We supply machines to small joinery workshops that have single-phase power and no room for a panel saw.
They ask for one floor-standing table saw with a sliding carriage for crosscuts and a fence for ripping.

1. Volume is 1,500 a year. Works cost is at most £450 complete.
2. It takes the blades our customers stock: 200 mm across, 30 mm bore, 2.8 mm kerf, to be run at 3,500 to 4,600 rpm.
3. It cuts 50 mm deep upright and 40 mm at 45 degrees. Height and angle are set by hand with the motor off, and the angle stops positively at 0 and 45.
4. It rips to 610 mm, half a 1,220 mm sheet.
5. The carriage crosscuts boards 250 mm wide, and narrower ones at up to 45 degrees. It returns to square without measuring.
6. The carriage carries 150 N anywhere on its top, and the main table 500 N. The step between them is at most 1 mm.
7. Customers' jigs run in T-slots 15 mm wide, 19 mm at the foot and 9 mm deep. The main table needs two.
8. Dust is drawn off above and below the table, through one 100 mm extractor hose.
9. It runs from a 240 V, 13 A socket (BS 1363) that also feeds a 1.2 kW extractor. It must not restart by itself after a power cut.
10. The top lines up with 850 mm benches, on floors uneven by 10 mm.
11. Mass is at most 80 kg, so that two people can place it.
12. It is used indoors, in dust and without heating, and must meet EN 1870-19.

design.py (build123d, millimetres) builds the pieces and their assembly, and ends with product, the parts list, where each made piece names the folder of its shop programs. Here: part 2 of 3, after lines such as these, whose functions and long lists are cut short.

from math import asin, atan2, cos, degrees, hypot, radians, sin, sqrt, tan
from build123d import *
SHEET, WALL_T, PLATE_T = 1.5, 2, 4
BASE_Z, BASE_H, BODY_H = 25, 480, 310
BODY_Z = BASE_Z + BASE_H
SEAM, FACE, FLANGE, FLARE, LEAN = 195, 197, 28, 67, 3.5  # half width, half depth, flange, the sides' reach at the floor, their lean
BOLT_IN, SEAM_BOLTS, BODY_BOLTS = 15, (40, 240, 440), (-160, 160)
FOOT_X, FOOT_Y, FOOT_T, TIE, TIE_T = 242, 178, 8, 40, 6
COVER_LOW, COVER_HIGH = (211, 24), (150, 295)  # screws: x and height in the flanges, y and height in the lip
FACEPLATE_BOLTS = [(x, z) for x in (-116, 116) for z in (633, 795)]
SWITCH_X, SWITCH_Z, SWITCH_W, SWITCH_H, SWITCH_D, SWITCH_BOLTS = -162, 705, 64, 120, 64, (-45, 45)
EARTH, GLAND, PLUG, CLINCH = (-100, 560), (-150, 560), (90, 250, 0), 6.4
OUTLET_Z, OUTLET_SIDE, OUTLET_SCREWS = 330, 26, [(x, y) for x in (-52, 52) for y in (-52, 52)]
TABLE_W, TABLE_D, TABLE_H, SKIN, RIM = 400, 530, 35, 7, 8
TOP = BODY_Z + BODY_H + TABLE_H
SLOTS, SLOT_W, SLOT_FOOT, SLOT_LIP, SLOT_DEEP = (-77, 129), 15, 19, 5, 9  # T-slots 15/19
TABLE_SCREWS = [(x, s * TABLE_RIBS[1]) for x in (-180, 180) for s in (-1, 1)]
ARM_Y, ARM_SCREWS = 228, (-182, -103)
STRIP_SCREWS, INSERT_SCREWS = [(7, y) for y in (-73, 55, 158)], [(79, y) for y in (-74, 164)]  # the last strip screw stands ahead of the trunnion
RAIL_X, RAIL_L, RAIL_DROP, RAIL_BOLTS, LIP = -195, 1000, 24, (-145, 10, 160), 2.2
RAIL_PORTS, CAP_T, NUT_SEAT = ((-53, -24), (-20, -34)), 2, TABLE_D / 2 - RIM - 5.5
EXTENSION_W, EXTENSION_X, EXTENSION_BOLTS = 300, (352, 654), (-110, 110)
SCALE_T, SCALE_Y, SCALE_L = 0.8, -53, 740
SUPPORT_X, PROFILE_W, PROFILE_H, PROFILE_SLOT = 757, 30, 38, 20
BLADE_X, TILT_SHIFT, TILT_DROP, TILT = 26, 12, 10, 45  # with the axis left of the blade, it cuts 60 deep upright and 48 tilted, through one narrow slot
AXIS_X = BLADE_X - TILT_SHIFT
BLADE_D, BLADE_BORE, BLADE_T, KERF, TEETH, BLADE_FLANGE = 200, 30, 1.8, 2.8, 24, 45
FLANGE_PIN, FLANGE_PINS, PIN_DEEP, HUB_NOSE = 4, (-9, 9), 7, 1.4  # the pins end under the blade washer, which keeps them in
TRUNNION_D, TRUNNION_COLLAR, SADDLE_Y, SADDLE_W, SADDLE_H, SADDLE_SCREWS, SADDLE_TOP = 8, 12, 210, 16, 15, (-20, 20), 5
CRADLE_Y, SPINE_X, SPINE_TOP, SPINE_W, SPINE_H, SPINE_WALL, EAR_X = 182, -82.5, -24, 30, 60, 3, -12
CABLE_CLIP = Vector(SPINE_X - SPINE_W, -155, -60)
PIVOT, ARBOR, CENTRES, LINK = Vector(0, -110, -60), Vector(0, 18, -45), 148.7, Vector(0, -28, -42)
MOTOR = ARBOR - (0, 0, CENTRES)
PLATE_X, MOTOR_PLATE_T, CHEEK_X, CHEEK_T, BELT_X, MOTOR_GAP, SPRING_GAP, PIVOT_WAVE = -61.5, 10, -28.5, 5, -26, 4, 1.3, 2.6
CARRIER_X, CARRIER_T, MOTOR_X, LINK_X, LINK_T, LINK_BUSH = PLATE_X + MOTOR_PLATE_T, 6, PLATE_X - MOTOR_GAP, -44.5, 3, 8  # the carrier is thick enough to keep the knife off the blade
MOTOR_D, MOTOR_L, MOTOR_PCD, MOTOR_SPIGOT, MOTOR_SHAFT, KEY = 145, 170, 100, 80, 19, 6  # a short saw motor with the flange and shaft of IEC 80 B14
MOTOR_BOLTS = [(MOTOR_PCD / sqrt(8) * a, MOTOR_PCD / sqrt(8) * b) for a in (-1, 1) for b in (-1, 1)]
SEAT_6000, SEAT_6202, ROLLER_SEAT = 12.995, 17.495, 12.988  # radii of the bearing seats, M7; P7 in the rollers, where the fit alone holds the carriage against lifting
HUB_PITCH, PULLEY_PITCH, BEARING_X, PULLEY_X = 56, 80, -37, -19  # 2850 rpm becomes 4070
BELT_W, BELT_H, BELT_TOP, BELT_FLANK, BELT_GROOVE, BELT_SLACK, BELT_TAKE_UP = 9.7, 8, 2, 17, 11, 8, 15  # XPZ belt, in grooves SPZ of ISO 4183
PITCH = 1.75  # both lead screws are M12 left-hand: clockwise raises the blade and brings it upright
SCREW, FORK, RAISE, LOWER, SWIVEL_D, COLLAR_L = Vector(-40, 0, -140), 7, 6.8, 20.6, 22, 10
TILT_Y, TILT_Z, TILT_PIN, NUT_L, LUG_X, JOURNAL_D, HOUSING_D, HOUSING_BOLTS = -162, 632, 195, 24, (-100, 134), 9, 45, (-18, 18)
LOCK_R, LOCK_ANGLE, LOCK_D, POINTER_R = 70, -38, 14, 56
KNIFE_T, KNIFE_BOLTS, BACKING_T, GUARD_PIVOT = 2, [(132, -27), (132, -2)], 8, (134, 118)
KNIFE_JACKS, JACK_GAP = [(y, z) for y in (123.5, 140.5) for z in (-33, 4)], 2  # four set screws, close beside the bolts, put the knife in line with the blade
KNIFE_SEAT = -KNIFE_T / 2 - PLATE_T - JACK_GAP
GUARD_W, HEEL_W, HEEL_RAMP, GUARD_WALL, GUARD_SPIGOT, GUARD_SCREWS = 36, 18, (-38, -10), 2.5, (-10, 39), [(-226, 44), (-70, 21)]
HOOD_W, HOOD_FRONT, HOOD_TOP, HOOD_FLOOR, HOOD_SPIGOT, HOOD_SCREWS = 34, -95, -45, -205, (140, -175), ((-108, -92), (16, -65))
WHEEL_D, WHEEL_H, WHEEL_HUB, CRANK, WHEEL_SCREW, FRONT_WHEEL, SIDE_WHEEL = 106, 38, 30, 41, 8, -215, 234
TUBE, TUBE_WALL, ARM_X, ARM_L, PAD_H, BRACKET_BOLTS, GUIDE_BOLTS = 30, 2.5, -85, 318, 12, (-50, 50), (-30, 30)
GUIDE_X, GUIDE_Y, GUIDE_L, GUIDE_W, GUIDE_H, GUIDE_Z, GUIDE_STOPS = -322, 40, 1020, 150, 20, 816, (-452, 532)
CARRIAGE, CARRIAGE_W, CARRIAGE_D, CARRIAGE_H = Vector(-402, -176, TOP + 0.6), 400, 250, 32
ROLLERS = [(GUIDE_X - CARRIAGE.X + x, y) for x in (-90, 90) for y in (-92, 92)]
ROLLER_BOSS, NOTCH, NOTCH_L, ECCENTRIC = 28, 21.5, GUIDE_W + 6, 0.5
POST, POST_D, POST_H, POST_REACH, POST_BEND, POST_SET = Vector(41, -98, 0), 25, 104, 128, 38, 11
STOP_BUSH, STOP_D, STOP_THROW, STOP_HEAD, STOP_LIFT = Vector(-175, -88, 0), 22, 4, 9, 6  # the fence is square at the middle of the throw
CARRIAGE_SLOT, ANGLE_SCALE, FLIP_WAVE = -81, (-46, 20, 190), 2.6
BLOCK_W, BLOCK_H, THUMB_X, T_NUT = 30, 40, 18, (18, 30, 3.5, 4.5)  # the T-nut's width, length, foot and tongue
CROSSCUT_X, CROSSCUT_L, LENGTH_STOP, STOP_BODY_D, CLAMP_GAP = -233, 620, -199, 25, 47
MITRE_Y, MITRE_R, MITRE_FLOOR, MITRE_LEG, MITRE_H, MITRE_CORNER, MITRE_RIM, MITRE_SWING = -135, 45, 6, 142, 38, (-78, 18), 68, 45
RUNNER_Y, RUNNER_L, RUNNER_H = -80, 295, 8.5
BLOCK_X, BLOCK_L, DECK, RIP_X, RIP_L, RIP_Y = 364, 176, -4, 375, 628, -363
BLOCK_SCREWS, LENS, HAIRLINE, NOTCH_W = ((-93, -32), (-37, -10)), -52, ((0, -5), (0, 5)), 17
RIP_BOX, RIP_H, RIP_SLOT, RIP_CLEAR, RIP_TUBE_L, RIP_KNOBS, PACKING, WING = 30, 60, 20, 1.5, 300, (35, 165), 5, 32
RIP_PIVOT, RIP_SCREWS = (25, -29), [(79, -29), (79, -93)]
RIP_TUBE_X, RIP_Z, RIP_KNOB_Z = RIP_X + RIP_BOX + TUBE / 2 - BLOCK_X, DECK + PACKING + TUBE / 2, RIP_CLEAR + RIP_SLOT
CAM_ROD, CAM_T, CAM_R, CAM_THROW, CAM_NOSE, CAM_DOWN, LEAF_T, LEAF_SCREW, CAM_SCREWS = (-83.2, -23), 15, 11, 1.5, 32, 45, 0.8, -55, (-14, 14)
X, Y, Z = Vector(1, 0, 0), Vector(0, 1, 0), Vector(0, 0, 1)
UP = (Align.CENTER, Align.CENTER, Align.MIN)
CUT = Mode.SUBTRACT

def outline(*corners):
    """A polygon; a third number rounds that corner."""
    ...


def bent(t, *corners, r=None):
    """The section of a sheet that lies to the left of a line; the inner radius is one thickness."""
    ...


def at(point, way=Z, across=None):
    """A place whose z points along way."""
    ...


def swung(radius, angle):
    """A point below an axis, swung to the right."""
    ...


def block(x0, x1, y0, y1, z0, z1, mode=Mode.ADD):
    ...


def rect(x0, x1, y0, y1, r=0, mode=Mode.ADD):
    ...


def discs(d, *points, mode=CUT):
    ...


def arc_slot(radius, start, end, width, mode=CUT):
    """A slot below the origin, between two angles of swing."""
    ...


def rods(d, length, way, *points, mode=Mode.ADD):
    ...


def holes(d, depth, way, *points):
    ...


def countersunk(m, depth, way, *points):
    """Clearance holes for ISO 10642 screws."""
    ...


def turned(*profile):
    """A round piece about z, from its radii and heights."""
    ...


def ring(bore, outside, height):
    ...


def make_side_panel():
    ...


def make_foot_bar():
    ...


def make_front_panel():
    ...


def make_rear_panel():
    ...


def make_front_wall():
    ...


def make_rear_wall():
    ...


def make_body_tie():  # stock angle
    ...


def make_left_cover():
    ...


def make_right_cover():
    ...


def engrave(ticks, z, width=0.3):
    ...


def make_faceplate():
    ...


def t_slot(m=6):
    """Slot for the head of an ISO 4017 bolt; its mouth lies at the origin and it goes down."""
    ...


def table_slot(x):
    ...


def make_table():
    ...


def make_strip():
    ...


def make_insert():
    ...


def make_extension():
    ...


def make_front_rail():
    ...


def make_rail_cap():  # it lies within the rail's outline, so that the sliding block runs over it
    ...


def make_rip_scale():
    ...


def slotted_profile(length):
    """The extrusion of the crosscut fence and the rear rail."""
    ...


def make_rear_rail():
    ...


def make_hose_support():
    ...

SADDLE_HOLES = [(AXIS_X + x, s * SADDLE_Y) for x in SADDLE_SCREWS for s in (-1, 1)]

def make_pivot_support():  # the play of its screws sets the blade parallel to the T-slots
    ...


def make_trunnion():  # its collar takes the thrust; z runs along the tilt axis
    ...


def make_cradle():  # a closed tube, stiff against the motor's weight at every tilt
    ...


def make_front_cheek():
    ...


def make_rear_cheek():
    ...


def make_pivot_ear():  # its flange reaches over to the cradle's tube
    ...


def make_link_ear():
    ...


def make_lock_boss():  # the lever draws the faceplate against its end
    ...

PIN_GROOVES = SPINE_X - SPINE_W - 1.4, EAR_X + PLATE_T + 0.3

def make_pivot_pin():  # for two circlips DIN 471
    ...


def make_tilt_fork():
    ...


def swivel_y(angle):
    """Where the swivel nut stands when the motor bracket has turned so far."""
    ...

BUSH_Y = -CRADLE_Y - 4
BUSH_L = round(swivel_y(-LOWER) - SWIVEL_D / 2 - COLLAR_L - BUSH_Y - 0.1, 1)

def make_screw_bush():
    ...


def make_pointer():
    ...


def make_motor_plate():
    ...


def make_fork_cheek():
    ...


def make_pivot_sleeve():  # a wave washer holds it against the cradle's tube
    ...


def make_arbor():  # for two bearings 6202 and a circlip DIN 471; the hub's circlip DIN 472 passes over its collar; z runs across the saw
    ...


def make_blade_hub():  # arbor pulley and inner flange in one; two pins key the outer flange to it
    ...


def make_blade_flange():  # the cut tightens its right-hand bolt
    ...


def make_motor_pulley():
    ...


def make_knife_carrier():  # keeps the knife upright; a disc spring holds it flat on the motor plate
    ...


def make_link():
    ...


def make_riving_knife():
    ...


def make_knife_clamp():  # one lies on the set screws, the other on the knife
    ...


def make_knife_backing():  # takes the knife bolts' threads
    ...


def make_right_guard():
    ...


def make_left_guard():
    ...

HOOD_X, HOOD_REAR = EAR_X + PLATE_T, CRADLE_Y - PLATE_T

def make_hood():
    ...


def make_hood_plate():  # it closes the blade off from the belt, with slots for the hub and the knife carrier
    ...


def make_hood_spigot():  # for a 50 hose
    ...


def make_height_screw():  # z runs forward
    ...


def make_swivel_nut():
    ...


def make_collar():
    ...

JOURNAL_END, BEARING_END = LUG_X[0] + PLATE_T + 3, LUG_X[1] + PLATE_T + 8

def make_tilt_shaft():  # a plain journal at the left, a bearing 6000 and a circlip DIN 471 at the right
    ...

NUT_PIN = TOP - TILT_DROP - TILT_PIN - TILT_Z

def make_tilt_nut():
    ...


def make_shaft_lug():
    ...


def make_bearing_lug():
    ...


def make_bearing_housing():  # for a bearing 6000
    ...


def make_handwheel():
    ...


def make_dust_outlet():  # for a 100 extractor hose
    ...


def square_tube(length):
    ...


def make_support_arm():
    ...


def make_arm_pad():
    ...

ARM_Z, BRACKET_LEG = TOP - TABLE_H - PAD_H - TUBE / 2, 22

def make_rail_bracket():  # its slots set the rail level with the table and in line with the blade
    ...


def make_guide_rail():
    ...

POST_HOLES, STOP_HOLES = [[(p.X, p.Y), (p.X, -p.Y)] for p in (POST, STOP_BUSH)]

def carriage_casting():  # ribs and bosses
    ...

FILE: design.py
def make_sliding_table():
    x, width, length = ANGLE_SCALE
    with BuildPart() as table:
        add(carriage_casting())
        block(GUIDE_X - CARRIAGE.X - NOTCH_L / 2, GUIDE_X - CARRIAGE.X + NOTCH_L / 2, -CARRIAGE_D, CARRIAGE_D, -CARRIAGE_H, -NOTCH, CUT)
        table_slot(CARRIAGE_SLOT)
        with BuildSketch(), Locations((x, 0)):
            RectangleRounded(width, length, 6)
        extrude(amount=-1, mode=CUT)
        countersunk(6, ROLLER_BOSS, -Z, *[(x, y, 0) for x, y in ROLLERS])
        holes(POST_D + 0.03, NOTCH, -Z, *POST_HOLES)
        holes(STOP_D, NOTCH, -Z, *STOP_HOLES)
        for p in (POST, STOP_BUSH):  # set screws for both places of the fence
            for s in (-1, 1):
                holes(8, CARRIAGE_D / 2 + p.Y, -s * Y, (p.X, s * CARRIAGE_D / 2, -POST_SET))
    return table.part


def angle_ticks():
    """Each lies along the edge of the crosscut fence on the side of its blocks."""
    return [[(x, POST.Y + (POST.X - ANGLE_SCALE[0] - x) * tan(radians(a)) + BLOCK_W / 2 / cos(radians(a))) for x in (-8, 6 if a % 15 == 0 else 0)] for a in range(0, 46, 5)]


def make_angle_scale():
    with BuildPart() as scale:
        with BuildSketch():
            RectangleRounded(ANGLE_SCALE[1] - 0.6, ANGLE_SCALE[2] - 0.6, 6)
        extrude(amount=SCALE_T)
        engrave(angle_ticks(), SCALE_T)
    return scale.part


def make_roller():  # for a bearing 6000
    return turned((10.5, -5), (17.45, -5), (20.95, -1.5), (20.95, 1.5), (17.45, 5), (ROLLER_SEAT, 5), (ROLLER_SEAT, -3), (10.5, -3))


def make_roller_nut():  # turning it takes up the roller's play
    with BuildPart() as nut:
        with BuildSketch(Plane.XY.offset(-1)):
            RegularPolygon(7, 6, major_radius=False)
        extrude(amount=-4.5)
        rods(13.5, 1, -Z, (0, 0, 0))
        rods(9.98, 7.5, Z, (0, 0, 0))
        holes(6, 13, Z, (0, ECCENTRIC, -5.5))
    return nut.part


def make_stop_bush():
    with BuildPart() as bush:
        rods(STOP_D - 0.05, NOTCH, -Z, (0, 0, 0))
        with Locations((STOP_THROW, 0, 0)):
            add(turned((0, 0), (5.1, 0), (5.1, -STOP_HEAD), (4.015, -STOP_HEAD - 0.65), (4.015, -NOTCH), (0, -NOTCH)), mode=CUT)  # seat of the pin's head
    return bush.part


STOP_GROOVE = -NOTCH - STOP_LIFT


def make_stop_pin():  # a finger pushes it up to meet the fence; let go, it drops flush
    z = STOP_GROOVE
    return turned((0, 0), (5, 0), (5, -STOP_HEAD - 0.06), (3.985, -STOP_HEAD - 0.67), (3.985, z), (3.8, z), (3.8, z - 0.9), (3.985, z - 0.9), (3.985, z - 3), (0, z - 3))


def make_crosscut_fence():
    return slotted_profile(CROSSCUT_L)


def make_fence_block():
    with BuildPart() as fence_block:
        with BuildSketch():
            rect(-17, 30, -BLOCK_W / 2, BLOCK_W / 2)
            discs(POST_D + 0.03, (0, 0))
        extrude(amount=BLOCK_H / 2, both=True)
        holes(6.6, BLOCK_W, Y, (THUMB_X, -BLOCK_W / 2, 0))
        holes(5, BLOCK_W / 2, Y, (0, -BLOCK_W / 2, 0))  # open into the bore
    return fence_block.part


def make_angle_sleeve():
    return ring(6.2, POST_D - 0.1, BLOCK_H - 0.5)


def make_slot_nut():  # for the T-slot 15/19
    width, length, foot, tongue = T_NUT
    with BuildPart() as nut:
        with BuildSketch(Plane.XZ):
            rect(-width / 2, width / 2, -foot, 0)
            rect(0.2 - SLOT_W / 2, SLOT_W / 2 - 0.2, 0, tongue)
        extrude(amount=length / 2, both=True)
        Hole(3)
    return nut.part


def make_clamp_post():
    with BuildPart() as post:
        with BuildLine() as path:
            FilletPolyline((0, 0, 1 - NOTCH), (0, 0, POST_H), (0, POST_REACH + 15, POST_H), radius=POST_BEND)
        with BuildSketch(Plane.XY.offset(1 - NOTCH)):
            Circle(POST_D / 2)
        sweep(path=path.wire())
        holes(12, POST_D, -Z, (0, POST_REACH, POST_H + POST_D / 2))
    return post.part


CLAMP_KNOB = 165 - CLAMP_GAP


def make_clamp_screw():
    with BuildPart() as screw:
        add(turned((0, 1), (3.98, 1), (3.98, 2.5), (3.8, 2.5), (3.8, 3.4), (3.98, 3.4), (3.98, 9), (6, 9), (6, CLAMP_KNOB + 18), (0, CLAMP_KNOB + 18)))
        holes(3, 12, Y, (0, -6, CLAMP_KNOB + 7))
    return screw.part


def make_clamp_pad():
    return turned((10, 0), (20, 0), (20, 3), (9, 8.8), (4.1, 8.8), (4.1, 3.5), (10, 3.5))


STOP_Z = PROFILE_H + sqrt((STOP_BODY_D / 2) ** 2 - 3.3 ** 2)  # it lies in the mouth of the fence's top slot


def make_stop_body():
    r = STOP_BODY_D / 2
    with BuildPart() as body:
        add(turned((0, -21), (r - 1, -21), (r, -20), (r, 23), (5, 23), (5, 41), (4, 42), (0, 42)))
        holes(6.6, STOP_BODY_D, Y, (0, -r, 0))
    return body.part


def make_stop_plate():
    neck = STOP_Z - PROFILE_H
    with BuildPart() as plate:
        with BuildSketch(Plane.YZ):
            add(outline((0, -neck), (24, -neck, 3), (24, -47, 2), (50, -47, 6), (58, 0, 30), (50, 47, 6), (24, 47, 2), (24, neck, 3), (0, neck)))
            Circle(neck)
            discs(10.2, (0, 0))
        extrude(amount=PLATE_T)
    return plate.part


# Mitre gauge

MITRE_INDEX = (0, RUNNER_Y + 2), (0, -MITRE_RIM)


def make_mitre_runner():  # for the T-slot 15/19; it hangs from the head, flush with the table
    with BuildPart() as runner:
        with BuildSketch(Plane.XZ.offset(-RUNNER_Y)):
            rect(0.08 - SLOT_W / 2, SLOT_W / 2 - 0.08, -RUNNER_H, 0)
            rect(0.3 - SLOT_FOOT / 2, SLOT_FOOT / 2 - 0.3, -RUNNER_H, -SLOT_LIP - 0.3)
        extrude(amount=-RUNNER_L)
        holes(5.98, RUNNER_H, -Z, (0, 0, 0))
        holes(8, RUNNER_H, -Z, (0, -MITRE_R, 0))
        engrave([MITRE_INDEX], 0, 1)  # the protractor's index
    return runner.part


def mitre_casting():
    x, y = MITRE_CORNER[0] - 2, MITRE_CORNER[1] + 2
    with BuildPart() as head:
        with BuildSketch():
            Circle(MITRE_RIM)
            rect(x, x + MITRE_LEG, -80, y - 4, mode=Mode.INTERSECT)
            add(outline((x + 4, y - 4), (x + 4, -100), (-54, -38), (0, y - 4)))
        extrude(amount=MITRE_FLOOR, taper=3)
        engrave([(swung(MITRE_RIM - 2, a), swung(MITRE_RIM - (9 if a % 15 == 0 else 6), a)) for a in range(-MITRE_SWING, MITRE_SWING + 1, 5)], MITRE_FLOOR, 1)  # protractor
        with BuildSketch():
            add(outline((x, y, 2), (x, y - MITRE_LEG, 2), (x + 9, y - MITRE_LEG, 2), (x + 9, y - 9, 4), (x + MITRE_LEG, y - 9, 2), (x + MITRE_LEG, y, 2)))
        extrude(amount=MITRE_H, taper=1.5)
    return head.part


def make_mitre_head():  # swung clockwise, its side leg reaches toward the blade: those angles are cut from the left slot
    with BuildPart() as head:
        add(mitre_casting())
        block(MITRE_CORNER[0], MITRE_LEG, -MITRE_LEG, MITRE_CORNER[1], 0, MITRE_H, Mode.INTERSECT)
        with BuildSketch():
            arc_slot(MITRE_R, -MITRE_SWING, MITRE_SWING, 8.2, Mode.ADD)
        extrude(amount=MITRE_FLOOR, mode=CUT)
        holes(6.03, MITRE_FLOOR, Z, (0, 0, 0))
    return head.part


# Rip fence; y is measured from the table's front edge and z from its top

def make_sliding_block():
    with BuildPart() as slider:
        with BuildSketch(Plane.YZ):
            add(outline((-24, DECK, 2), (-100, DECK, 2), (-100, -19), (-99, -20), (-100, -21), (-100, -38, 2), (-67.4, -38), (-67.4, -33.3), (-70.4, -33.3), (-70.4, -16), (-63, -16), (-63, -10),
                        (-41, -10), (-41, -16), (-33, -16), (-33, -19.3), (-35.6, -19.3), (-35.6, -23), (-24, -23, 2)))
            with Locations(CAM_ROD):
                SlotCenterToCenter(2, 8.2, mode=CUT)
        extrude(amount=BLOCK_L / 2, both=True)
        block(-NOTCH_W / 2, NOTCH_W / 2, -101, -60, -40, -10, CUT)
        holes(14, 6, -Z, (LENS, SCALE_Y, DECK))
        holes(4, 6, -Z, (0, LEAF_SCREW, DECK))
        holes(6, 15, -Z, *[(x, y, DECK) for x, y in (RIP_PIVOT, *RIP_SCREWS)])
        holes(6, 16, Y, *[(x, -100, CAM_ROD[1]) for x in CAM_SCREWS])  # two set screws move the rod and so set the cam's grip
        for s in (-1, 1):
            holes(4, 12, -s * X, *[(s * BLOCK_L / 2, y, z) for y, z in BLOCK_SCREWS])
    return slider.part


def make_block_cap():
    with BuildPart() as cap:
        with BuildSketch():
            add(outline((-23, DECK, 2), (-100, DECK, 2), (-100, -38, 2), (-71, -38), (-71, -15.5), (-32.5, -15.5), (-32.5, -23), (-23, -23, 2)))
            discs(4.5, *BLOCK_SCREWS)
        extrude(amount=CAP_T)
    return cap.part


def make_lens():  # the hairline faces the scale
    with BuildPart() as lens:
        add(ring(0, 13.9, 10))
        engrave([HAIRLINE], 10)
    return lens.part


CAM_WAY = Vector(swung(1, CAM_DOWN - 90))

def make_cam():  # drawn locked: the throw is 5 degrees past centre and the heel lies on the rail
    heel, centre = -67 - CAM_ROD[0], Vector(swung(CAM_THROW, 95))
    root, *nose = [tuple(CAM_WAY * a + Z.cross(CAM_WAY) * b)[:2] for a, b in ((0, -8), (CAM_NOSE, -7), (CAM_NOSE, 7))]
    with BuildPart() as cam:
        with BuildSketch() as side:
            discs(2 * CAM_R, centre, mode=Mode.ADD)
            add(outline(root, (*nose[0], 1), (*nose[1], 1), (-10, -20, 5), (heel, -20, 2), (heel, -16, 2), (8, -6)))
            fillet([v for v in side.vertices() if abs((v.center() - centre).length - CAM_R) < 0.01 and abs(v.Y - centre.Y) > 1], 5)
            discs(8.03, (0, 0))
        extrude(amount=CAM_T / 2, both=True)
        holes(8, 15, -CAM_WAY, CAM_NOSE * CAM_WAY)
    return cam.part


def make_cam_rod():
    return ring(0, 8, BLOCK_L - 1)


def make_spring_plate():
    with BuildPart() as plate:
        with BuildSketch(Plane.YZ):
            add(bent(LEAF_T, (LEAF_SCREW + 7, -10), (-70 - LEAF_T, -10), (-70 - LEAF_T, -32), r=4 * LEAF_T))
        extrude(amount=7.5, both=True)
        holes(4.5, 1, -Z, (0, LEAF_SCREW, -10))
    return plate.part


def make_rip_bracket():  # it begins behind the fence's face, and turns on its sunk screw to set the fence parallel to the blade
    with BuildPart() as bracket:
        with BuildSketch():
            rect(RIP_X - BLOCK_X + 1, BLOCK_L / 2 - 1, -100, -20, 3)
            discs(8, *RIP_SCREWS)
        extrude(amount=PACKING)
        countersunk(6, PACKING, -Z, (*RIP_PIVOT, PACKING))
    return bracket.part


RIP_TUBE_Y = RIP_Y + TABLE_D / 2 + 2


def make_fence_support():
    with BuildPart() as tube:
        add(Pos(0, RIP_TUBE_Y, 0) * Rot(0, 0, 90) * square_tube(RIP_TUBE_L))
        holes(8.5, TUBE, X, *[(-TUBE / 2, y, RIP_KNOB_Z - RIP_Z) for y in RIP_KNOBS])
    return tube.part


def make_rip_fence():  # on its second slot it lies flat, and its low edge guides narrow strips under the guard
    box, fin, wall = RIP_SLOT + 9, 8, LIP
    with BuildPart() as fence:
        with BuildSketch(Plane.XZ):
            add(outline((0, 0), (RIP_BOX, 0, 1), (RIP_BOX, box, 1), (fin, box, 2), (fin, RIP_H, 1), (0, RIP_H, 1)))
            add(outline((wall, wall), (RIP_SLOT - 9, wall), (RIP_SLOT - 9, 9 + wall), (RIP_BOX - 9 - wall, 9 + wall), (RIP_BOX - 9 - wall, box - wall), (fin - wall, box - wall),
                        (fin - wall, RIP_H - wall), (wall, RIP_H - wall)), mode=CUT)
            with Locations(Location((RIP_BOX, RIP_SLOT), -90), Location((RIP_SLOT, 0), 180)):
                add(t_slot(8), mode=CUT)
        extrude(amount=-RIP_L)
    return fence.part


# Bought parts

HEX = {5: (8, 3.5, 4.7), 6: (10, 4, 5.2), 8: (13, 5.3, 6.8), 10: (16, 6.4, 8.4), 12: (18, 7.5, 10.8), 16: (24, 10, 8)}  # across flats, head, nut


def hexagon(across, height, mode=Mode.ADD, z=0):
    with BuildSketch(Plane.XY.offset(z)) as sketch:
        RegularPolygon(across / 2, 6, major_radius=False)
    extrude(sketch.sketch, height, mode=mode)


def make_bolt(m, length):
    with BuildPart() as bolt:
        hexagon(*HEX[m][:2])
        rods(m, length, -Z, (0, 0, 0))
    return bolt.part


def make_screw(m, length, head):
    """Screws with a hexagon socket."""
    profile, top = {"cap": ([(m / 2, 0), (0.82 * m, 0), (0.82 * m, m, 0.5)], m), "button": ([(m / 2, 0), (0.92 * m, 0), (0.88 * m, 0.55 * m, 0.42 * m)], 0.55 * m),
                    "sunk": ([(m / 2, -0.62 * m), (1.12 * m, 0)], 0), "set": ([(m / 2, 0)], 0)}[head]
    with BuildPart() as screw:
        add(turned((0, -length), (m / 2 - 0.5, -length), (m / 2, 0.5 - length), *profile, (0, top)))
        hexagon(0.5 * m, -0.4 * m, CUT, top)
    return screw.part

def make_tapping_screw(d, length):
    with BuildPart() as screw:
        add(turned((0, -length), (0.4, -length), (d / 2, 0.8 * d - length), (d / 2, 0), (0.95 * d, 0), (0.95 * d, 0.8 * d, 0.4 * d), (0, 0.8 * d)))
        with Locations((0, 0, 0.8 * d)), PolarLocations(0, 2, angular_range=180):
            Box(d, 0.8, d, mode=CUT)
    return screw.part


def make_nut(m, height=None, lock=0):
    with BuildPart() as nut:
        hexagon(HEX[m][0], height or HEX[m][2])
        if lock:
            rods(HEX[m][0] - 1, lock, Z, (0, 0, HEX[m][2]))
        Hole(m / 2)
    return nut.part


def make_flange_nut():
    with BuildPart() as nut:
        Cylinder(7.1, 1.1, align=UP)
        hexagon(10, 6)
        Hole(3)
    return nut.part


def make_square_nut(m, side, height):
    with BuildPart() as nut:
        Box(side, side, height, align=UP)
        Hole(m / 2)
    return nut.part


def make_clinch_nut():
    return turned((2.5, -0.9), (CLINCH / 2, -0.9), (CLINCH / 2, 0), (4.35, 0), (4.35, 2), (2.5, 2))


def make_disc_spring():  # pressed from 2.3 to its gap
    return turned((20, 0), (20, 1), (10.2, SPRING_GAP), (10.2, SPRING_GAP - 1))


def make_wave_washer(bore, outside, t, gap):  # DIN 137 B, pressed to its gap
    rims = [Edge.make_spline([(*swung(d / 2, a), (gap - t) / 2 * (1 + cos(radians(3 * a)))) for a in range(0, 360, 15)], periodic=True) for d in (bore, outside)]
    return extrude(Face.make_surface_from_curves(*rims), t, Z)


def make_circlip(bore, outside, t):
    with BuildPart() as clip:
        add(ring(bore, outside, t))
        block(-bore / 9, bore / 9, -outside, 0, 0, t, CUT)
    return clip.part


def make_foot():
    with BuildPart() as foot:
        add(turned((0, 0), (19, 0), (20, 1), (20, 7, 2), (9, 9), (4, 9), (4, 53), (0, 53)))
        hexagon(14, 6, z=7)
    return foot.part


def make_tube_plug():
    with BuildPart() as plug:
        with BuildSketch():
            RectangleRounded(TUBE, TUBE, 4)
        extrude(amount=3)
        with BuildSketch():
            RectangleRounded(TUBE - 2 * TUBE_WALL + 0.06, TUBE - 2 * TUBE_WALL + 0.06, 4 - TUBE_WALL)
            Rectangle(21, 21, mode=CUT)
        extrude(amount=-11)
    return plug.part


def thread(m, stud, depth):
    """The stud of a knob or lever, or else its tapped bush."""
    rods(m, stud, -Z, (0, 0, 0)) if stud else holes(m, depth, Z, (0, 0, 0))


def make_lever(length, stud):
    with BuildPart() as lever:
        for x, z, w, h in ((0, 14, 4.5, 5), (0.4 * length, 19, 4, 3), (length, 27, 5, 2.5)):
            with BuildSketch(Plane.YZ.offset(x)), Locations((0, z)):
                Ellipse(w, h)
        loft()
        add(turned((0, 0), (5.2, 0), (5.2, 3.5), (7, 3.5), (6.2, 20, 1), (3.2, 20), (3.2, 22, 1), (0, 22)))
        thread(6, stud, 10)
    return lever.part


def make_star_knob(d, hub, height, m, stud=0):
    with BuildPart() as knob:
        add(turned((0, 0), (10, 0), (11, hub, 3), (d / 2, hub + 2, 4), (d / 2, height - 1, 9), (0, height)))
        with PolarLocations(0.68 * d, 6):
            Cylinder(0.22 * d, height, align=UP, mode=CUT)
        thread(m, stud, 19)
        if not stud:
            holes(3, 24, Y, (0, -12, 7))
    return knob.part


def make_wing_knob(m, stud=0):
    a = WING / 2
    with BuildPart() as knob:
        Cylinder(m + 1, 8, align=UP)
        with BuildSketch(Plane.XY.offset(6)):
            add(outline((-a, -3, 3), (0, -10, 8), (a, -3, 3), (a, 3, 3), (0, 10, 8), (-a, 3, 3)))
        extrude(amount=11)
        fillet(knob.faces().sort_by(Axis.Z)[-1].edges(), 2)
        thread(m, stud, 14)
    return knob.part


def make_crank_handle():
    return turned((0, -12), (3, -12), (3, 0), (6, 0), (7, 10), (9.5, 42, 40), (8.5, 54, 3), (0, 54))


def make_lock_handle():
    return turned((0, -11), (4, -11), (4, 0), (6.5, 0), (6.5, 36), (8, 36), (13, 62, 40), (13.5, 104, 5), (0, 104))


def make_blade():
    r = BLADE_D / 2
    with BuildPart() as blade:
        with BuildSketch():
            Circle(r - 11)
            with PolarLocations(0, TEETH):
                add(outline((r - 12, -2), (r - 1, -2), (r - 4, -15), (r - 15, -21)))
            discs(BLADE_BORE, (0, 0))
        extrude(amount=BLADE_T / 2, both=True)
        with BuildSketch():
            with PolarLocations(0, TEETH):
                add(outline((r - 7, -1.5), (r, 0), (r - 0.8, -2.6), (r - 7, -3.8)))  # carbide tips, ground to an edge
        extrude(amount=KERF / 2, both=True)
    return blade.part


def make_motor():
    r = MOTOR_D / 2
    with BuildPart() as motor:
        add(turned((11.1, -2), (25, -2), (25, 3), (MOTOR_SPIGOT / 2, 3), (MOTOR_SPIGOT / 2, 0), (60, 0), (60, -12), (r - 2, -16), (r - 2, -120), (r, -120), (r, -MOTOR_L, 10), (0, -MOTOR_L), (0, -140), (11.1, -140)))
        block(-r - 28, 10 - r, -36, 36, -110, -38)  # terminal box with the capacitor
        with Locations((0, 0, -MOTOR_L)), PolarLocations(38, 12):
            Box(36, 6, 6, mode=CUT)  # air grille
        holes(6, 12, -Z, *MOTOR_BOLTS)
    return motor.part


def make_motor_shaft():
    with BuildPart() as shaft:
        add(turned((0, -139), (11, -139), (11, 0), (MOTOR_SHAFT / 2, 0), (MOTOR_SHAFT / 2, 40), (3, 40), (3, 24), (0, 24)))
        block(6, 12, -KEY / 2, KEY / 2, 5, 35)
    return shaft.part


def make_belt():
    a, low = asin((PULLEY_PITCH - HUB_PITCH) / 2 / CENTRES), BELT_W / 2 - BELT_H * tan(radians(BELT_FLANK))
    small, large = Vector(-sin(a), cos(a)) * HUB_PITCH / 2, Vector(-sin(a), cos(a)) * PULLEY_PITCH / 2 + (CENTRES, 0)
    with BuildPart() as belt:
        with BuildLine() as line:
            Line(small, large)
            ThreePointArc(large, (CENTRES + PULLEY_PITCH / 2, 0), (large.X, -large.Y))
            Line((large.X, -large.Y), (small.X, -small.Y))
            ThreePointArc((small.X, -small.Y), (-HUB_PITCH / 2, 0), small)
        with BuildSketch(Plane(small, x_dir=small, z_dir=large - small)):
            add(outline((BELT_TOP, -BELT_W / 2), (BELT_TOP, BELT_W / 2), (BELT_TOP - BELT_H, low), (BELT_TOP - BELT_H, -low)))
        sweep(path=line.wire())
    return belt.part


def make_switch():
    with BuildPart() as box:
        with BuildSketch():
            RectangleRounded(SWITCH_W, SWITCH_H, 8)
        extrude(amount=SWITCH_D)
        fillet(box.faces().sort_by(Axis.Z)[-1].edges(), 3)
        rods(30, 10, -Z, (0, 0, 0))  # cable bushing and clamp
        for s in (-1, 1):
            block(s * 24.2, s * 28, 26, 38, SWITCH_D - 4, SWITCH_D + 12)  # hinge of the flap
        holes(5, 12, Z, *[(0, y, 0) for y in SWITCH_BOLTS])
        holes(4.2, SWITCH_W, X, (-SWITCH_W / 2, 32, SWITCH_D + 7))
        holes(20.4, 8, -Z, (0, 8, SWITCH_D))
        rods(20, 5, Z, (0, -20, SWITCH_D))  # stop button
    return box.part


def make_start_button():
    return ring(0, 20, 13)


def make_switch_flap():
    with BuildPart() as flap:
        block(-24, 24, -70, 4, -2, 8)
        block(-21, 21, -40, -4, -2, 5, CUT)
        rods(4, 56, X, (-28, 0, 0))
    return flap.part


def make_stop_paddle():
    with BuildPart() as paddle:
        with BuildSketch(Plane.XY.offset(8)), Locations((0, -50)):
            RectangleRounded(36, 34, 4)
        extrude(amount=14, taper=-5)
    return paddle.part


def make_gland():
    with BuildPart() as gland:
        add(turned((4.5, -8), (8, -8), (8, 5.5), (10.6, 5.5), (10.6, 20), (7.6, 25), (4.5, 25)))
        hexagon(19, 3.5)
        Hole(4.5)
    return gland.part


def make_ring_terminal():
    with BuildPart() as terminal:
        add(ring(5.3, 9.5, 0.8))
        block(4, 9, -2, 2, 0, 0.8)
        rods(4.9, 10, X, (8, 0, 2.45))
    return terminal.part


def make_plug():  # BS 1363
    with BuildPart() as plug:
        with BuildSketch():
            add(outline((-25, -25, 6), (25, -14, 8), (25, 14, 8), (-25, 25, 6)))
        extrude(amount=21)
        block(7, 15, -2, 2, 21, 43.7)
        for y in (-11.1, 11.1):
            block(-13.2, -9.2, y - 3.2, y + 3.2, 21, 38.7)
    return plug.part


def make_cable_clip():
    with BuildPart() as clip:
        block(-6, 6, -7, 14, 0, 1.6)
        rods(12, 12, X, (-6, 14, 6))
        holes(8, 12, X, (-6, 14, 6))
        holes(5.3, 2, Z, (0, 0, 0))
    return clip.part


def make_hose_clip(d):
    with BuildPart() as clip:
        add(ring(d, d + 1.4, 9))
        block(d / 2 + 0.2, d / 2 + 7, -8, 8, 0, 9)
    return clip.part


def put(names, way=Z, travel=None, **more):
    """A step of assembly; a number after a name stands for its first so many copies."""
    return {"put": copies(names), "from": way, "travel": travel or 60, **more}


def copies(names):
    """'Nut x3, Pin-2, Cap' gives Nut-1, Nut-2, Nut-3, Pin-2 and Cap-1; 'Nut 4..6' gives Nut-4 to Nut-6."""
    found = []
    for name in names.split(", "):
        stem, _, last = name.rpartition(" ")
        if last[0] == "x" or ".." in last:
            low, _, high = last.replace("x", "1..").partition("..")
            found += [f"{stem}-{k}" for k in range(int(low), int(high) + 1)]
        else:
            found.append(name if name[0] == "@" or name[-1].isdigit() else name + "-1")
    return found


def group(name, *steps):
    return {"group": name, "steps": steps}


def made(material, finish, names):
    return {name: {"folder": name.lower().replace(" ", "_"), "material": material, "finish": finish} for name in names.split(", ")}


def standard(size, names):
    return {name: {"bought": size} for name in names.split(", ")}


def unit(name, finish, material, grams, *threads):
    return {"bought": name, "finish": finish, "material": material, "grams": grams, "threads": threads}


def threaded(m, z0, z1, male=False, place=(0, 0)):
    return {"male": male, "d": m, "pitch": {5: 0.8, 6: 1, 8: 1.25, 12: PITCH, 16: 1.5}[m], "from": (*place, z0), "to": (*place, z1)}


def joined(kind, *pairs):
    """Each copy before the slash is joined to its fellow after it, or to the only one."""
    found = []
    for pair in pairs:
        first, second = map(copies, pair.split(" / "))
        found += [[a, second[k % len(second)], kind] for k, a in enumerate(first)]
    return found


def joint(kind, moves, on, point, way, span=None, holds_by=None, **more):
    if span:
        more["range"] = span
    if holds_by:
        more["holds_by"] = holds_by if holds_by == "hand" else copies(holds_by)
    return {"name": moves, "type": kind, "on": on, "moves": moves, "at": point, "axis": way, **more}


def stop_at(name, value, between):
    return {"joint": name, "at": value, "between": copies(between)}


def cable(d, finish, *through):
    return {"d": d, "finish": finish, "through": through}


if __name__ == "__main__":
    top, axis, saw = TOP * Z, Vector(AXIS_X, 0, TOP - TILT_DROP), Vector(BLADE_X, 0, TOP - TILT_DROP)
    pivot, arbor, motor, screw = saw + PIVOT, saw + ARBOR, saw + MOTOR, saw + SCREW
    guard, lock = arbor + (0, *GUARD_PIVOT), axis + Plane.XZ.from_local_coords(swung(LOCK_R, LOCK_ANGLE))
    shaft, nut_run = Vector(0, TILT_Y, TILT_Z), 2 * TILT_PIN * tan(radians(TILT / 2))
    nut, housing = shaft + (AXIS_X - nut_run / 2) * X, shaft + (LUG_X[1] + PLATE_T) * X
    swivel = screw + swivel_y(0) * Y
    post, bush, stop_pin = CARRIAGE + POST, CARRIAGE + STOP_BUSH, CARRIAGE + STOP_BUSH + STOP_THROW * X
    slot_bolt, clamp = CARRIAGE + (CARRIAGE_SLOT, POST.Y, 0), post + (0, POST_REACH, CLAMP_GAP)
    fence = CARRIAGE + (0, POST.Y + (BLOCK_W + PROFILE_W) / 2, 0)
    stop, mitre = fence + (LENGTH_STOP, 0, STOP_Z), top + (SLOTS[1], MITRE_Y, 0)
    edge = top - TABLE_D / 2 * Y
    slider = edge + BLOCK_X * X
    tube, cam_rod = slider + (RIP_TUBE_X, 0, RIP_Z), slider + (0, *CAM_ROD)
    hose_foot = top + (SUPPORT_X, TABLE_D / 2 + PROFILE_H - PROFILE_SLOT, PROFILE_W / 2 - RAIL_DROP)
    outlet, spigot = Vector(0, FACE, OUTLET_Z), saw + (HOOD_X, *HOOD_SPIGOT)
    earth, gland = Vector(EARTH[0], FACE - WALL_T, EARTH[1]), Vector(GLAND[0], FACE, GLAND[1])
    guide_top, guide_foot = GUIDE_Z + GUIDE_H / 2, GUIDE_Z - GUIDE_H / 2

    both = (1, -1)
    sides = [Rot(0, 0, a) for a in (0, 180)]
    feet = [Vector(a * FOOT_X, b * FOOT_Y) for a in both for b in both]
    seams = [(Vector(a * SEAM, b * (FACE - BOLT_IN), BASE_Z + z), a * X) for a in both for b in both for z in SEAM_BOLTS]
    corners = [Vector(x, b * (FACE - BOLT_IN), BODY_Z) for x in BODY_BOLTS for b in both]
    face_bolts = [Vector(x, -FACE - WALL_T, z) for x, z in FACEPLATE_BOLTS]
    clinched = [(Vector(a * COVER_LOW[0], b * FACE, BODY_Z + COVER_LOW[1]), -b * Y) for b in both for a in both] + [(p + WALL_T * Y, Y) for p in face_bolts]
    rail_bolts = [(top + (x, b * TABLE_D / 2, -RAIL_DROP), b * Y) for b in both for x in RAIL_BOLTS]
    wing_bolts = [(top + (x + dx, b * TABLE_D / 2, -RAIL_DROP), b * Y) for x in EXTENSION_X for b in both for dx in EXTENSION_BOLTS]
    arm_bolts = [Vector(GUIDE_X + x, b * ARM_Y, ARM_Z) for b in both for x in BRACKET_BOLTS]
    guide_bolts = [Vector(GUIDE_X + x, b * ARM_Y + c * (TUBE / 2 + BRACKET_LEG), guide_foot) for b in both for c in both for x in GUIDE_BOLTS]
    rollers = [Vector(CARRIAGE.X + x, CARRIAGE.Y + y - ECCENTRIC, GUIDE_Z) for x, y in ROLLERS]
    motor_bolts = [motor + (CARRIER_X, y, z) for y, z in MOTOR_BOLTS]
    link_pins = [pivot + LINK + LINK_X * X, arbor + LINK + (CARRIER_X + CARRIER_T) * X]
    saddle_nuts = [top + (x, y, -SADDLE_TOP - SADDLE_H) for x, y in SADDLE_HOLES]
    rip_screws = [slider + (x, y, DECK + PACKING) for x, y in RIP_SCREWS]
    rip_knobs = [tube + (0, y, RIP_KNOB_Z - RIP_Z) for y in RIP_KNOBS]
    thumbs = [post + (THUMB_X, 0, PROFILE_SLOT), slot_bolt + (-THUMB_X, 0, PROFILE_SLOT)]
    wheels = [at(screw + FRONT_WHEEL * Y, -Y, X) * Rot(0, 0, 235), at(shaft + SIDE_WHEEL * X, X, Y) * Rot(0, 0, 195)]
    collars = [at(screw + y * Y, Y, -Z) for y in (BUSH_Y + BUSH_L + 0.1, swivel_y(RAISE) + SWIVEL_D / 2)]
    collars += [at(nut + x * X, X, -Z) for x in (-NUT_L / 2 - COLLAR_L, nut_run + NUT_L / 2)]

    switch, cam = at((SWITCH_X, -FACE, SWITCH_Z), -Y, X), at(cam_rod - (NOTCH_W - CAM_T) / 2 * X, X, Y)
    flap = switch * Pos(0, 32, SWITCH_D + 7)
    small_cuffs = [at(guard + (0, GUARD_SPIGOT[0] - 26, GUARD_SPIGOT[1]), Y, Z), at(outlet + (62, OUTLET_SIDE, 0), X, Z)]
    large_cuffs = [at(spigot - 8 * X, -X, -Z), at(outlet - 10 * Y, -Y, -Z)]

    flange_nut, m6_spring, circlip = make_flange_nut(), ring(6.1, 11.8, 1.6), make_circlip(9.6, 13.5, 1)
    m6_nut, m6_bolt, m5_screw, m4_screw = make_nut(6), make_bolt(6, 12), make_screw(5, 8, "button"), make_screw(4, 6, "button")
    m5_washer, m6_washer, m8_washer = ring(5.3, 10, 1), ring(6.4, 12, 1.6), ring(8.4, 16, 1.6)
    long_screw, lock_nut, small_circlip = make_screw(6, 45, "sunk"), make_nut(6, lock=1.8), make_circlip(7.6, 11, 0.8)
    inner_6000, outer_6000, inner_6202, outer_6202 = ring(10, 15.1, 8), ring(15.2, 26, 8), ring(15, 21.4, 11), ring(21.5, 35, 11)
    assembly = Compound(children=[
        *[s * Pos(SEAM, 0, BASE_Z) * make_side_panel() for s in sides],  # Side panel
        *[s * Pos(FOOT_X, 0, BASE_Z) * make_foot_bar() for s in sides],  # Foot bar
        *[Pos(p) * make_foot() for p in feet],  # Foot
        *[at(p + BASE_Z * Z, -Z) * make_nut(8) for p in feet],  # Foot nut
        Pos(0, -FACE, BASE_Z) * make_front_panel(),  # Front panel
        sides[1] * Pos(0, -FACE, BASE_Z) * make_rear_panel(),  # Rear panel
        *[at(p - SHEET * w, -w) * m6_bolt for p, w in seams],  # Base bolt
        *[at(p + SHEET * w, w) * flange_nut for p, w in seams],  # Base nut
        Pos(0, -FACE, BODY_Z) * make_front_wall(),  # Front wall
        sides[1] * Pos(0, -FACE, BODY_Z) * make_rear_wall(),  # Rear wall
        *[s * Pos(SEAM, 0, BODY_Z + BODY_H) * make_body_tie() for s in sides],  # Body tie
        Pos(shaft + LUG_X[0] * X) * make_shaft_lug(),  # Shaft lug
        Pos(shaft + LUG_X[1] * X) * make_bearing_lug(),  # Bearing lug
        *[Pos(p + WALL_T * Z) * m6_bolt for p in corners],  # Body bolt
        *[at(p - SHEET * Z, -Z) * flange_nut for p in corners],  # Body nut
        Pos(SEAM, 0, BASE_Z) * make_right_cover(),  # Right cover
        sides[1] * Pos(SEAM, 0, BASE_Z) * make_left_cover(),  # Left cover
        *[at(p + WALL_T * w, w) * make_clinch_nut() for p, w in clinched],  # Clinch nut
        *[at(p - SHEET * w, -w) * m5_screw for p, w in clinched[:4]],  # Cover screw
        *[at((a * (SEAM + SHEET), b * COVER_HIGH[0], BODY_Z + COVER_HIGH[1]), a * X) * m5_screw for a in both for b in both],  # Cover screw
        at(axis - FACE * Y, -Y, X) * make_faceplate(),  # Faceplate
        *[at(p, -Y) * m5_washer for p in face_bolts],  # Faceplate washer
        *[at(p - Y, -Y) * make_bolt(5, 10) for p in face_bolts],  # Faceplate bolt
        switch * make_switch(),  # Switch box
        switch * Pos(0, 8, SWITCH_D - 8) * make_start_button(),  # Start button
        flap * make_switch_flap(),  # Switch flap
        flap * make_stop_paddle(),  # Stop paddle

        *[switch * at((0, y, -WALL_T), -Z) * make_screw(5, 12, "button") for y in SWITCH_BOLTS],  # Switch screw
        at(earth + WALL_T * Y, Y) * make_screw(5, 10, "button"),  # Earth screw
        at(earth, -Y, Z) * make_ring_terminal(),  # Earth terminal
        at(earth - 0.8 * Y, -Y) * ring(5.1, 9.2, 1.2),  # Earth washer
        at(earth - 2 * Y, -Y, X) * make_nut(5),  # Earth nut
        at(gland, Y) * make_gland(),  # Cable gland
        at(gland - WALL_T * Y, -Y) * make_nut(16, 5),  # Gland nut
        Pos(PLUG) * make_plug(),  # Mains plug
        at(outlet, Y, X) * make_dust_outlet(),  # Dust outlet
        *[at(outlet + (x, 3, z), Y) * make_tapping_screw(4.2, 9.5) for x, z in OUTLET_SCREWS],  # Outlet screw
        *[c * ring(29.4, 35, 30) for c in small_cuffs],  # Guard hose cuff
        *[c * Pos(0, 0, 8) * make_hose_clip(35) for c in small_cuffs],  # Guard hose clip
        *[c * ring(49.4, 55, 30) for c in large_cuffs],  # Hood hose cuff
        *[c * Pos(0, 0, 8) * make_hose_clip(55) for c in large_cuffs],  # Hood hose clip

        Pos(top) * make_table(),  # Table
        *[Pos(top + p) * long_screw for p in TABLE_SCREWS],  # Table screw
        Pos(top) * make_strip(),  # Throat strip
        Pos(top) * make_insert(),  # Table insert
        *[Pos(top + p) * make_screw(4, 10, "sunk") for p in STRIP_SCREWS + INSERT_SCREWS],  # Insert screw
        Pos(edge + RAIL_X * X) * make_front_rail(),  # Front rail
        Pos(edge + (BLADE_X + KERF / 2 + BLOCK_X + LENS - RIP_X, SCALE_Y, -17)) * make_rip_scale(),  # Rip scale
        *[at(edge + x * X, X, Y) * make_rail_cap() for x in (RAIL_X - CAP_T, RAIL_X + RAIL_L)],  # Rail cap
        *[at(edge + (RAIL_X + RAIL_L / 2 + a * (RAIL_L / 2 + CAP_T), y, z), a * X) * make_tapping_screw(4.2, 13) for a in both for y, z in RAIL_PORTS],  # Rail cap screw
        Pos(top + (RAIL_X, TABLE_D / 2 + PROFILE_H, -RAIL_DROP)) * Rot(90, 0, 0) * make_rear_rail(),  # Rear rail
        *[at(p + LIP * w, w, X) * make_bolt(6, 16) for p, w in rail_bolts],  # Rail bolt
        *[at(p - (RIM - 0.5) * w, -w, X) * m6_nut for p, w in rail_bolts],  # Rail nut
        *[Pos(top + x * X) * make_extension() for x in EXTENSION_X],  # Extension table
        *[at(p + LIP * w, w, X) * m6_bolt for p, w in wing_bolts],  # Extension bolt
        *[at(p - SHEET * w, -w) * flange_nut for p, w in wing_bolts],  # Extension nut
        at(hose_foot - LIP * Z, -Z, X) * make_bolt(6, 16),  # Support bolt
        Pos(hose_foot) * make_nut(6, 30),  # Coupling nut
        Pos(hose_foot + 30 * Z) * m6_nut,  # Support nut
        Pos(hose_foot + 18 * Z) * make_hose_support(),  # Hose support

        *[Pos(top + (AXIS_X, 0, -SADDLE_TOP)) * s * Pos(0, SADDLE_Y, 0) * make_pivot_support() for s in sides],  # Pivot support
        *[Pos(top + p) * make_screw(6, 30, "sunk") for p in SADDLE_HOLES],  # Pivot screw
        *[at(p, -Z) * m6_washer for p in saddle_nuts],  # Saddle washer
        *[at(p - 1.6 * Z, -Z) * lock_nut for p in saddle_nuts],  # Saddle nut
        Pos(saw) * make_cradle(),  # Cradle
        Pos(axis + (PLATE_T - CRADLE_Y) * Y) * make_front_cheek(),  # Front cheek
        Pos(axis + CRADLE_Y * Y) * make_rear_cheek(),  # Rear cheek
        *[at(axis, b * Y) * make_trunnion() for b in both],  # Trunnion
        Pos(saw) * make_pivot_ear(),  # Pivot ear
        Pos(link_pins[0] - PLATE_T * X) * make_link_ear(),  # Link ear
        Pos(axis + TILT_Y * Y) * Rot(0, TILT / 2, 0) * make_tilt_fork(),  # Tilt fork
        at(screw + BUSH_Y * Y, Y) * make_screw_bush(),  # Screw bush
        Pos(axis - CRADLE_Y * Y) * Rot(0, TILT / 2, 0) * make_pointer(),  # Pointer
        Pos(axis) * Rot(0, TILT / 2, 0) * at((0, -CRADLE_Y - 1, -POINTER_R), -Y) * m4_screw,  # Pointer screw
        at(lock - FACE * Y, Y) * make_lock_boss(),  # Lock boss
        at(lock - (FACE + WALL_T) * Y, -Y) * ring(6.4, 18, 1.6),  # Lock washer
        at(lock - (FACE + WALL_T + 1.6) * Y, -Y, X) * Rot(0, 0, -45) * make_lever(45, 20),  # Tilt lock lever
        at(saw + CABLE_CLIP, -X, Z) * make_cable_clip(),  # Cable clip
        at(saw + CABLE_CLIP - 1.6 * X, -X) * m4_screw,  # Clip screw
        Pos(saw) * make_hood(),  # Dust hood
        Pos(saw + HOOD_X * X) * make_hood_plate(),  # Hood plate
        at(spigot, -X) * make_hood_spigot(),  # Hood spigot
        at(saw + (HOOD_X + SHEET, *HOOD_SCREWS[0]), X) * m4_screw,  # Hood screw
        at(saw + (HOOD_SCREWS[1][0], HOOD_REAR - SHEET, HOOD_SCREWS[1][1]), -Y) * m4_screw,  # Hood screw
        at(pivot, X) * make_pivot_pin(),  # Pivot pin
        *[at(pivot + (x + 0.05) * X, X) * circlip for x in PIN_GROOVES],  # Pivot circlip
        at(pivot + EAR_X * X, -X) * make_wave_washer(10.5, 21, 1, PIVOT_WAVE),  # Pivot washer
        Pos(pivot + PLATE_X * X) * make_motor_plate(),  # Motor plate
        Pos(pivot + CHEEK_X * X) * make_fork_cheek(),  # Fork cheek
        at(pivot + SPINE_X * X, X) * make_pivot_sleeve(),  # Pivot sleeve
        at(arbor, X) * make_arbor(),  # Arbor
        at(arbor + PLATE_X * X, -X) * ring(12.2, 21.1, 2.5),  # Arbor washer
        at(arbor + (PLATE_X - 2.5) * X, -X) * make_nut(12),  # Arbor nut
        at(arbor + (CARRIER_X + CARRIER_T) * X, X) * make_disc_spring(),  # Disc spring
        *[at(arbor + (BEARING_X + x) * X, X) * inner_6202 for x in (0, 11)],  # Hub bearing inner
        *[at(arbor + (BEARING_X + x) * X, X) * outer_6202 for x in (0, 11)],  # Hub bearing outer
        at(arbor + (BEARING_X + 22) * X, X) * make_circlip(14.3, 19, 1),  # Arbor circlip
        at(arbor + BEARING_X * X, -X) * make_circlip(30, 37, 1.5),  # Hub circlip
        at(arbor, X) * make_blade_hub(),  # Blade hub
        *[at(arbor, X) * Pos(x, 0, HUB_NOSE - PIN_DEEP) * ring(0, FLANGE_PIN, 12) for x in FLANGE_PINS],  # Flange pin
        at(arbor, X, Y) * make_blade(),  # Saw blade
        at(arbor + BLADE_T / 2 * X, X) * make_blade_flange(),  # Blade flange
        at(arbor + (BLADE_T / 2 + 6) * X, X) * ring(8.4, 24, 2),  # Blade washer
        at(arbor + (BLADE_T / 2 + 8) * X, X) * make_bolt(8, 16),  # Blade bolt
        at(motor + MOTOR_X * X, X, Z) * make_motor(),  # Motor housing
        at(motor + MOTOR_X * X, X, Z) * make_motor_shaft(),  # Motor shaft
        *[at(p, X) * m6_washer for p in motor_bolts],  # Motor washer
        *[at(p + 1.6 * X, X) * m6_spring for p in motor_bolts],  # Spring washer
        *[at(p + 3.2 * X, X) * make_bolt(6, 25) for p in motor_bolts],  # Motor bolt
        *[at(p - MOTOR_PLATE_T * X, -X) * ring(6.4, 15, MOTOR_GAP) for p in motor_bolts],  # Motor spacer
        at(motor, X, Z) * make_motor_pulley(),  # Motor pulley
        at(motor + PULLEY_X * X, X) * ring(6.4, 25, 1.5),  # Pulley washer
        at(motor + (PULLEY_X + 1.5) * X, X) * m6_spring,  # Spring washer
        at(motor + (PULLEY_X + 3.1) * X, X) * make_bolt(6, 20),  # Pulley bolt
        at(arbor + BELT_X * X, X, -Z) * make_belt(),  # Belt
        Pos(arbor) * make_knife_carrier(),  # Knife carrier
        Pos(link_pins[0] + 0.5 * X) * make_link(),  # Link
        *[at(p, X) * ring(4.3, LINK_BUSH, 5) for p in link_pins],  # Link bush
        *[at(p + 5 * X, X) * ring(4.3, 16, 1.2) for p in link_pins],  # Link washer
        *[at(p + 6.2 * X, X) * make_screw(4, 10, "button") for p in link_pins],  # Link screw
        Pos(arbor) * make_riving_knife(),  # Riving knife
        *[Pos(arbor + x * X) * make_knife_clamp() for x in (KNIFE_SEAT + JACK_GAP, KNIFE_T / 2)],  # Knife clamp
        *[at(arbor + (KNIFE_SEAT + JACK_GAP - 8, y, z), -X) * make_screw(5, 8, "set") for y, z in KNIFE_JACKS],  # Knife set screw
        Pos(arbor + (KNIFE_SEAT - CARRIER_T - BACKING_T) * X) * make_knife_backing(),  # Knife backing
        *[at(arbor + (KNIFE_T / 2 + PLATE_T, y, z), X) * ring(8.1, 14.8, 2) for y, z in KNIFE_BOLTS],  # Knife washer
        *[at(arbor + (KNIFE_T / 2 + PLATE_T + 2, y, z), X) * make_bolt(8, 30) for y, z in KNIFE_BOLTS],  # Knife bolt
        at(guard, X, Y) * make_right_guard(),  # Right guard
        at(guard, -X, Y) * make_left_guard(),  # Left guard
        *[at(guard + (GUARD_W / 2, y, z), X) * make_tapping_screw(3.5, 25) for y, z in GUARD_SCREWS],  # Guard screw
        at(guard - HEEL_W / 2 * X, -X) * make_screw(6, 30, "button"),  # Guard bolt
        at(guard + HEEL_W / 2 * X, X) * m6_washer,  # Guard washer
        at(guard + (HEEL_W / 2 + 1.6) * X, X) * lock_nut,  # Guard nut
        wheels[0] * Pos(0, 0, FRONT_WHEEL) * make_height_screw(),  # Height screw
        at(swivel, X, Y) * make_swivel_nut(),  # Swivel nut
        wheels[1] * Pos(0, 0, -SIDE_WHEEL) * make_tilt_shaft(),  # Tilt shaft
        Pos(nut) * make_tilt_nut(),  # Tilt nut
        at(nut + (0, -16, NUT_PIN), Y) * ring(0, 8, 32),  # Tilt pin
        at(housing, X, Z) * make_bearing_housing(),  # Bearing housing
        at(housing, X) * inner_6000,  # Shaft bearing inner
        at(housing, X) * outer_6000,  # Shaft bearing outer
        at(shaft + BEARING_END * X, X) * circlip,  # Shaft circlip
        *[at(shaft + (LUG_X[1], 0, z), -X) * make_bolt(5, 12) for z in HOUSING_BOLTS],  # Housing bolt
        *[c * make_collar() for c in collars],  # Limit collar
        *[c * at((11, 0, COLLAR_L / 2), X) * make_screw(5, 5, "set") for c in collars],  # Collar screw
        *[w * make_handwheel() for w in wheels],  # Handwheel
        *[w * at((0, 8.15, WHEEL_SCREW), Y) * make_screw(4, 16, "cap") for w in wheels],  # Handwheel screw
        *[w * Pos(CRANK, 0, WHEEL_H) * make_crank_handle() for w in wheels],  # Crank handle

        *[Pos(ARM_X - ARM_L, b * ARM_Y, ARM_Z) * make_support_arm() for b in both],  # Support arm
        *[Pos(0, b * ARM_Y, TOP - TABLE_H) * make_arm_pad() for b in both],  # Arm pad
        *[Pos(x, b * ARM_Y, TOP) * long_screw for b in both for x in ARM_SCREWS],  # Arm screw
        *[at((ARM_X - ARM_L, b * ARM_Y, ARM_Z), -X, Y) * make_tube_plug() for b in both],  # Tube plug
        *[Pos(GUIDE_X, b * ARM_Y, ARM_Z) * s * Pos(0, TUBE / 2, 0) * make_rail_bracket() for b in both for s in sides],  # Rail bracket
        *[at(p - (TUBE / 2 + 3) * Y, -Y) * make_bolt(6, 45) for p in arm_bolts],  # Bracket bolt
        *[at(p + (TUBE / 2 + 3) * Y, Y) * flange_nut for p in arm_bolts],  # Bracket nut

        *[at(p + LIP * Z, Z, Y) * m6_bolt for p in guide_bolts],  # Guide bolt
        *[at(p - 3 * Z, -Z) * flange_nut for p in guide_bolts],  # Guide nut
        Pos(GUIDE_X, GUIDE_Y, GUIDE_Z) * make_guide_rail(),  # Guide rail
        *[at((GUIDE_X, y, guide_top - LIP), -Z, X) * make_square_nut(8, 13, 6.5) for y in GUIDE_STOPS],  # Travel nut
        *[Pos(GUIDE_X, y, guide_top) * m8_washer for y in GUIDE_STOPS],  # Travel washer
        *[Pos(GUIDE_X, y, guide_top + 1.6) * make_screw(8, 10, "cap") for y in GUIDE_STOPS],  # Travel screw
        Pos(CARRIAGE) * make_sliding_table(),  # Sliding table
        Pos(CARRIAGE + (ANGLE_SCALE[0], 0, -1)) * make_angle_scale(),  # Angle scale
        *[Pos(CARRIAGE + p) * make_screw(6, 40, "sunk") for p in ROLLERS],  # Roller screw
        *[Pos(p + (0, ECCENTRIC, 5)) * m6_washer for p in rollers],  # Roller washer
        *[Pos(p) * make_roller() for p in rollers],  # Roller
        *[Pos(p - 3 * Z) * inner_6000 for p in rollers],  # Roller bearing inner
        *[Pos(p - 3 * Z) * outer_6000 for p in rollers],  # Roller bearing outer
        *[Pos(p - 3 * Z) * make_roller_nut() for p in rollers],  # Eccentric nut
        Pos(bush) * make_stop_bush(),  # Eccentric bush
        Pos(stop_pin) * make_stop_pin(),  # Square stop pin
        at(stop_pin + STOP_GROOVE * Z, -Z) * small_circlip,  # Stop circlip
        at(bush + (0, -STOP_D / 2 + 0.025 - 30, -POST_SET), -Y) * make_screw(8, 30, "set"),  # Bush screw
        at((bush.X, CARRIAGE.Y - CARRIAGE_D / 2, bush.Z - POST_SET), -Y) * make_nut(8, 4),  # Bush nut
        Pos(post) * make_clamp_post(),  # Clamp post
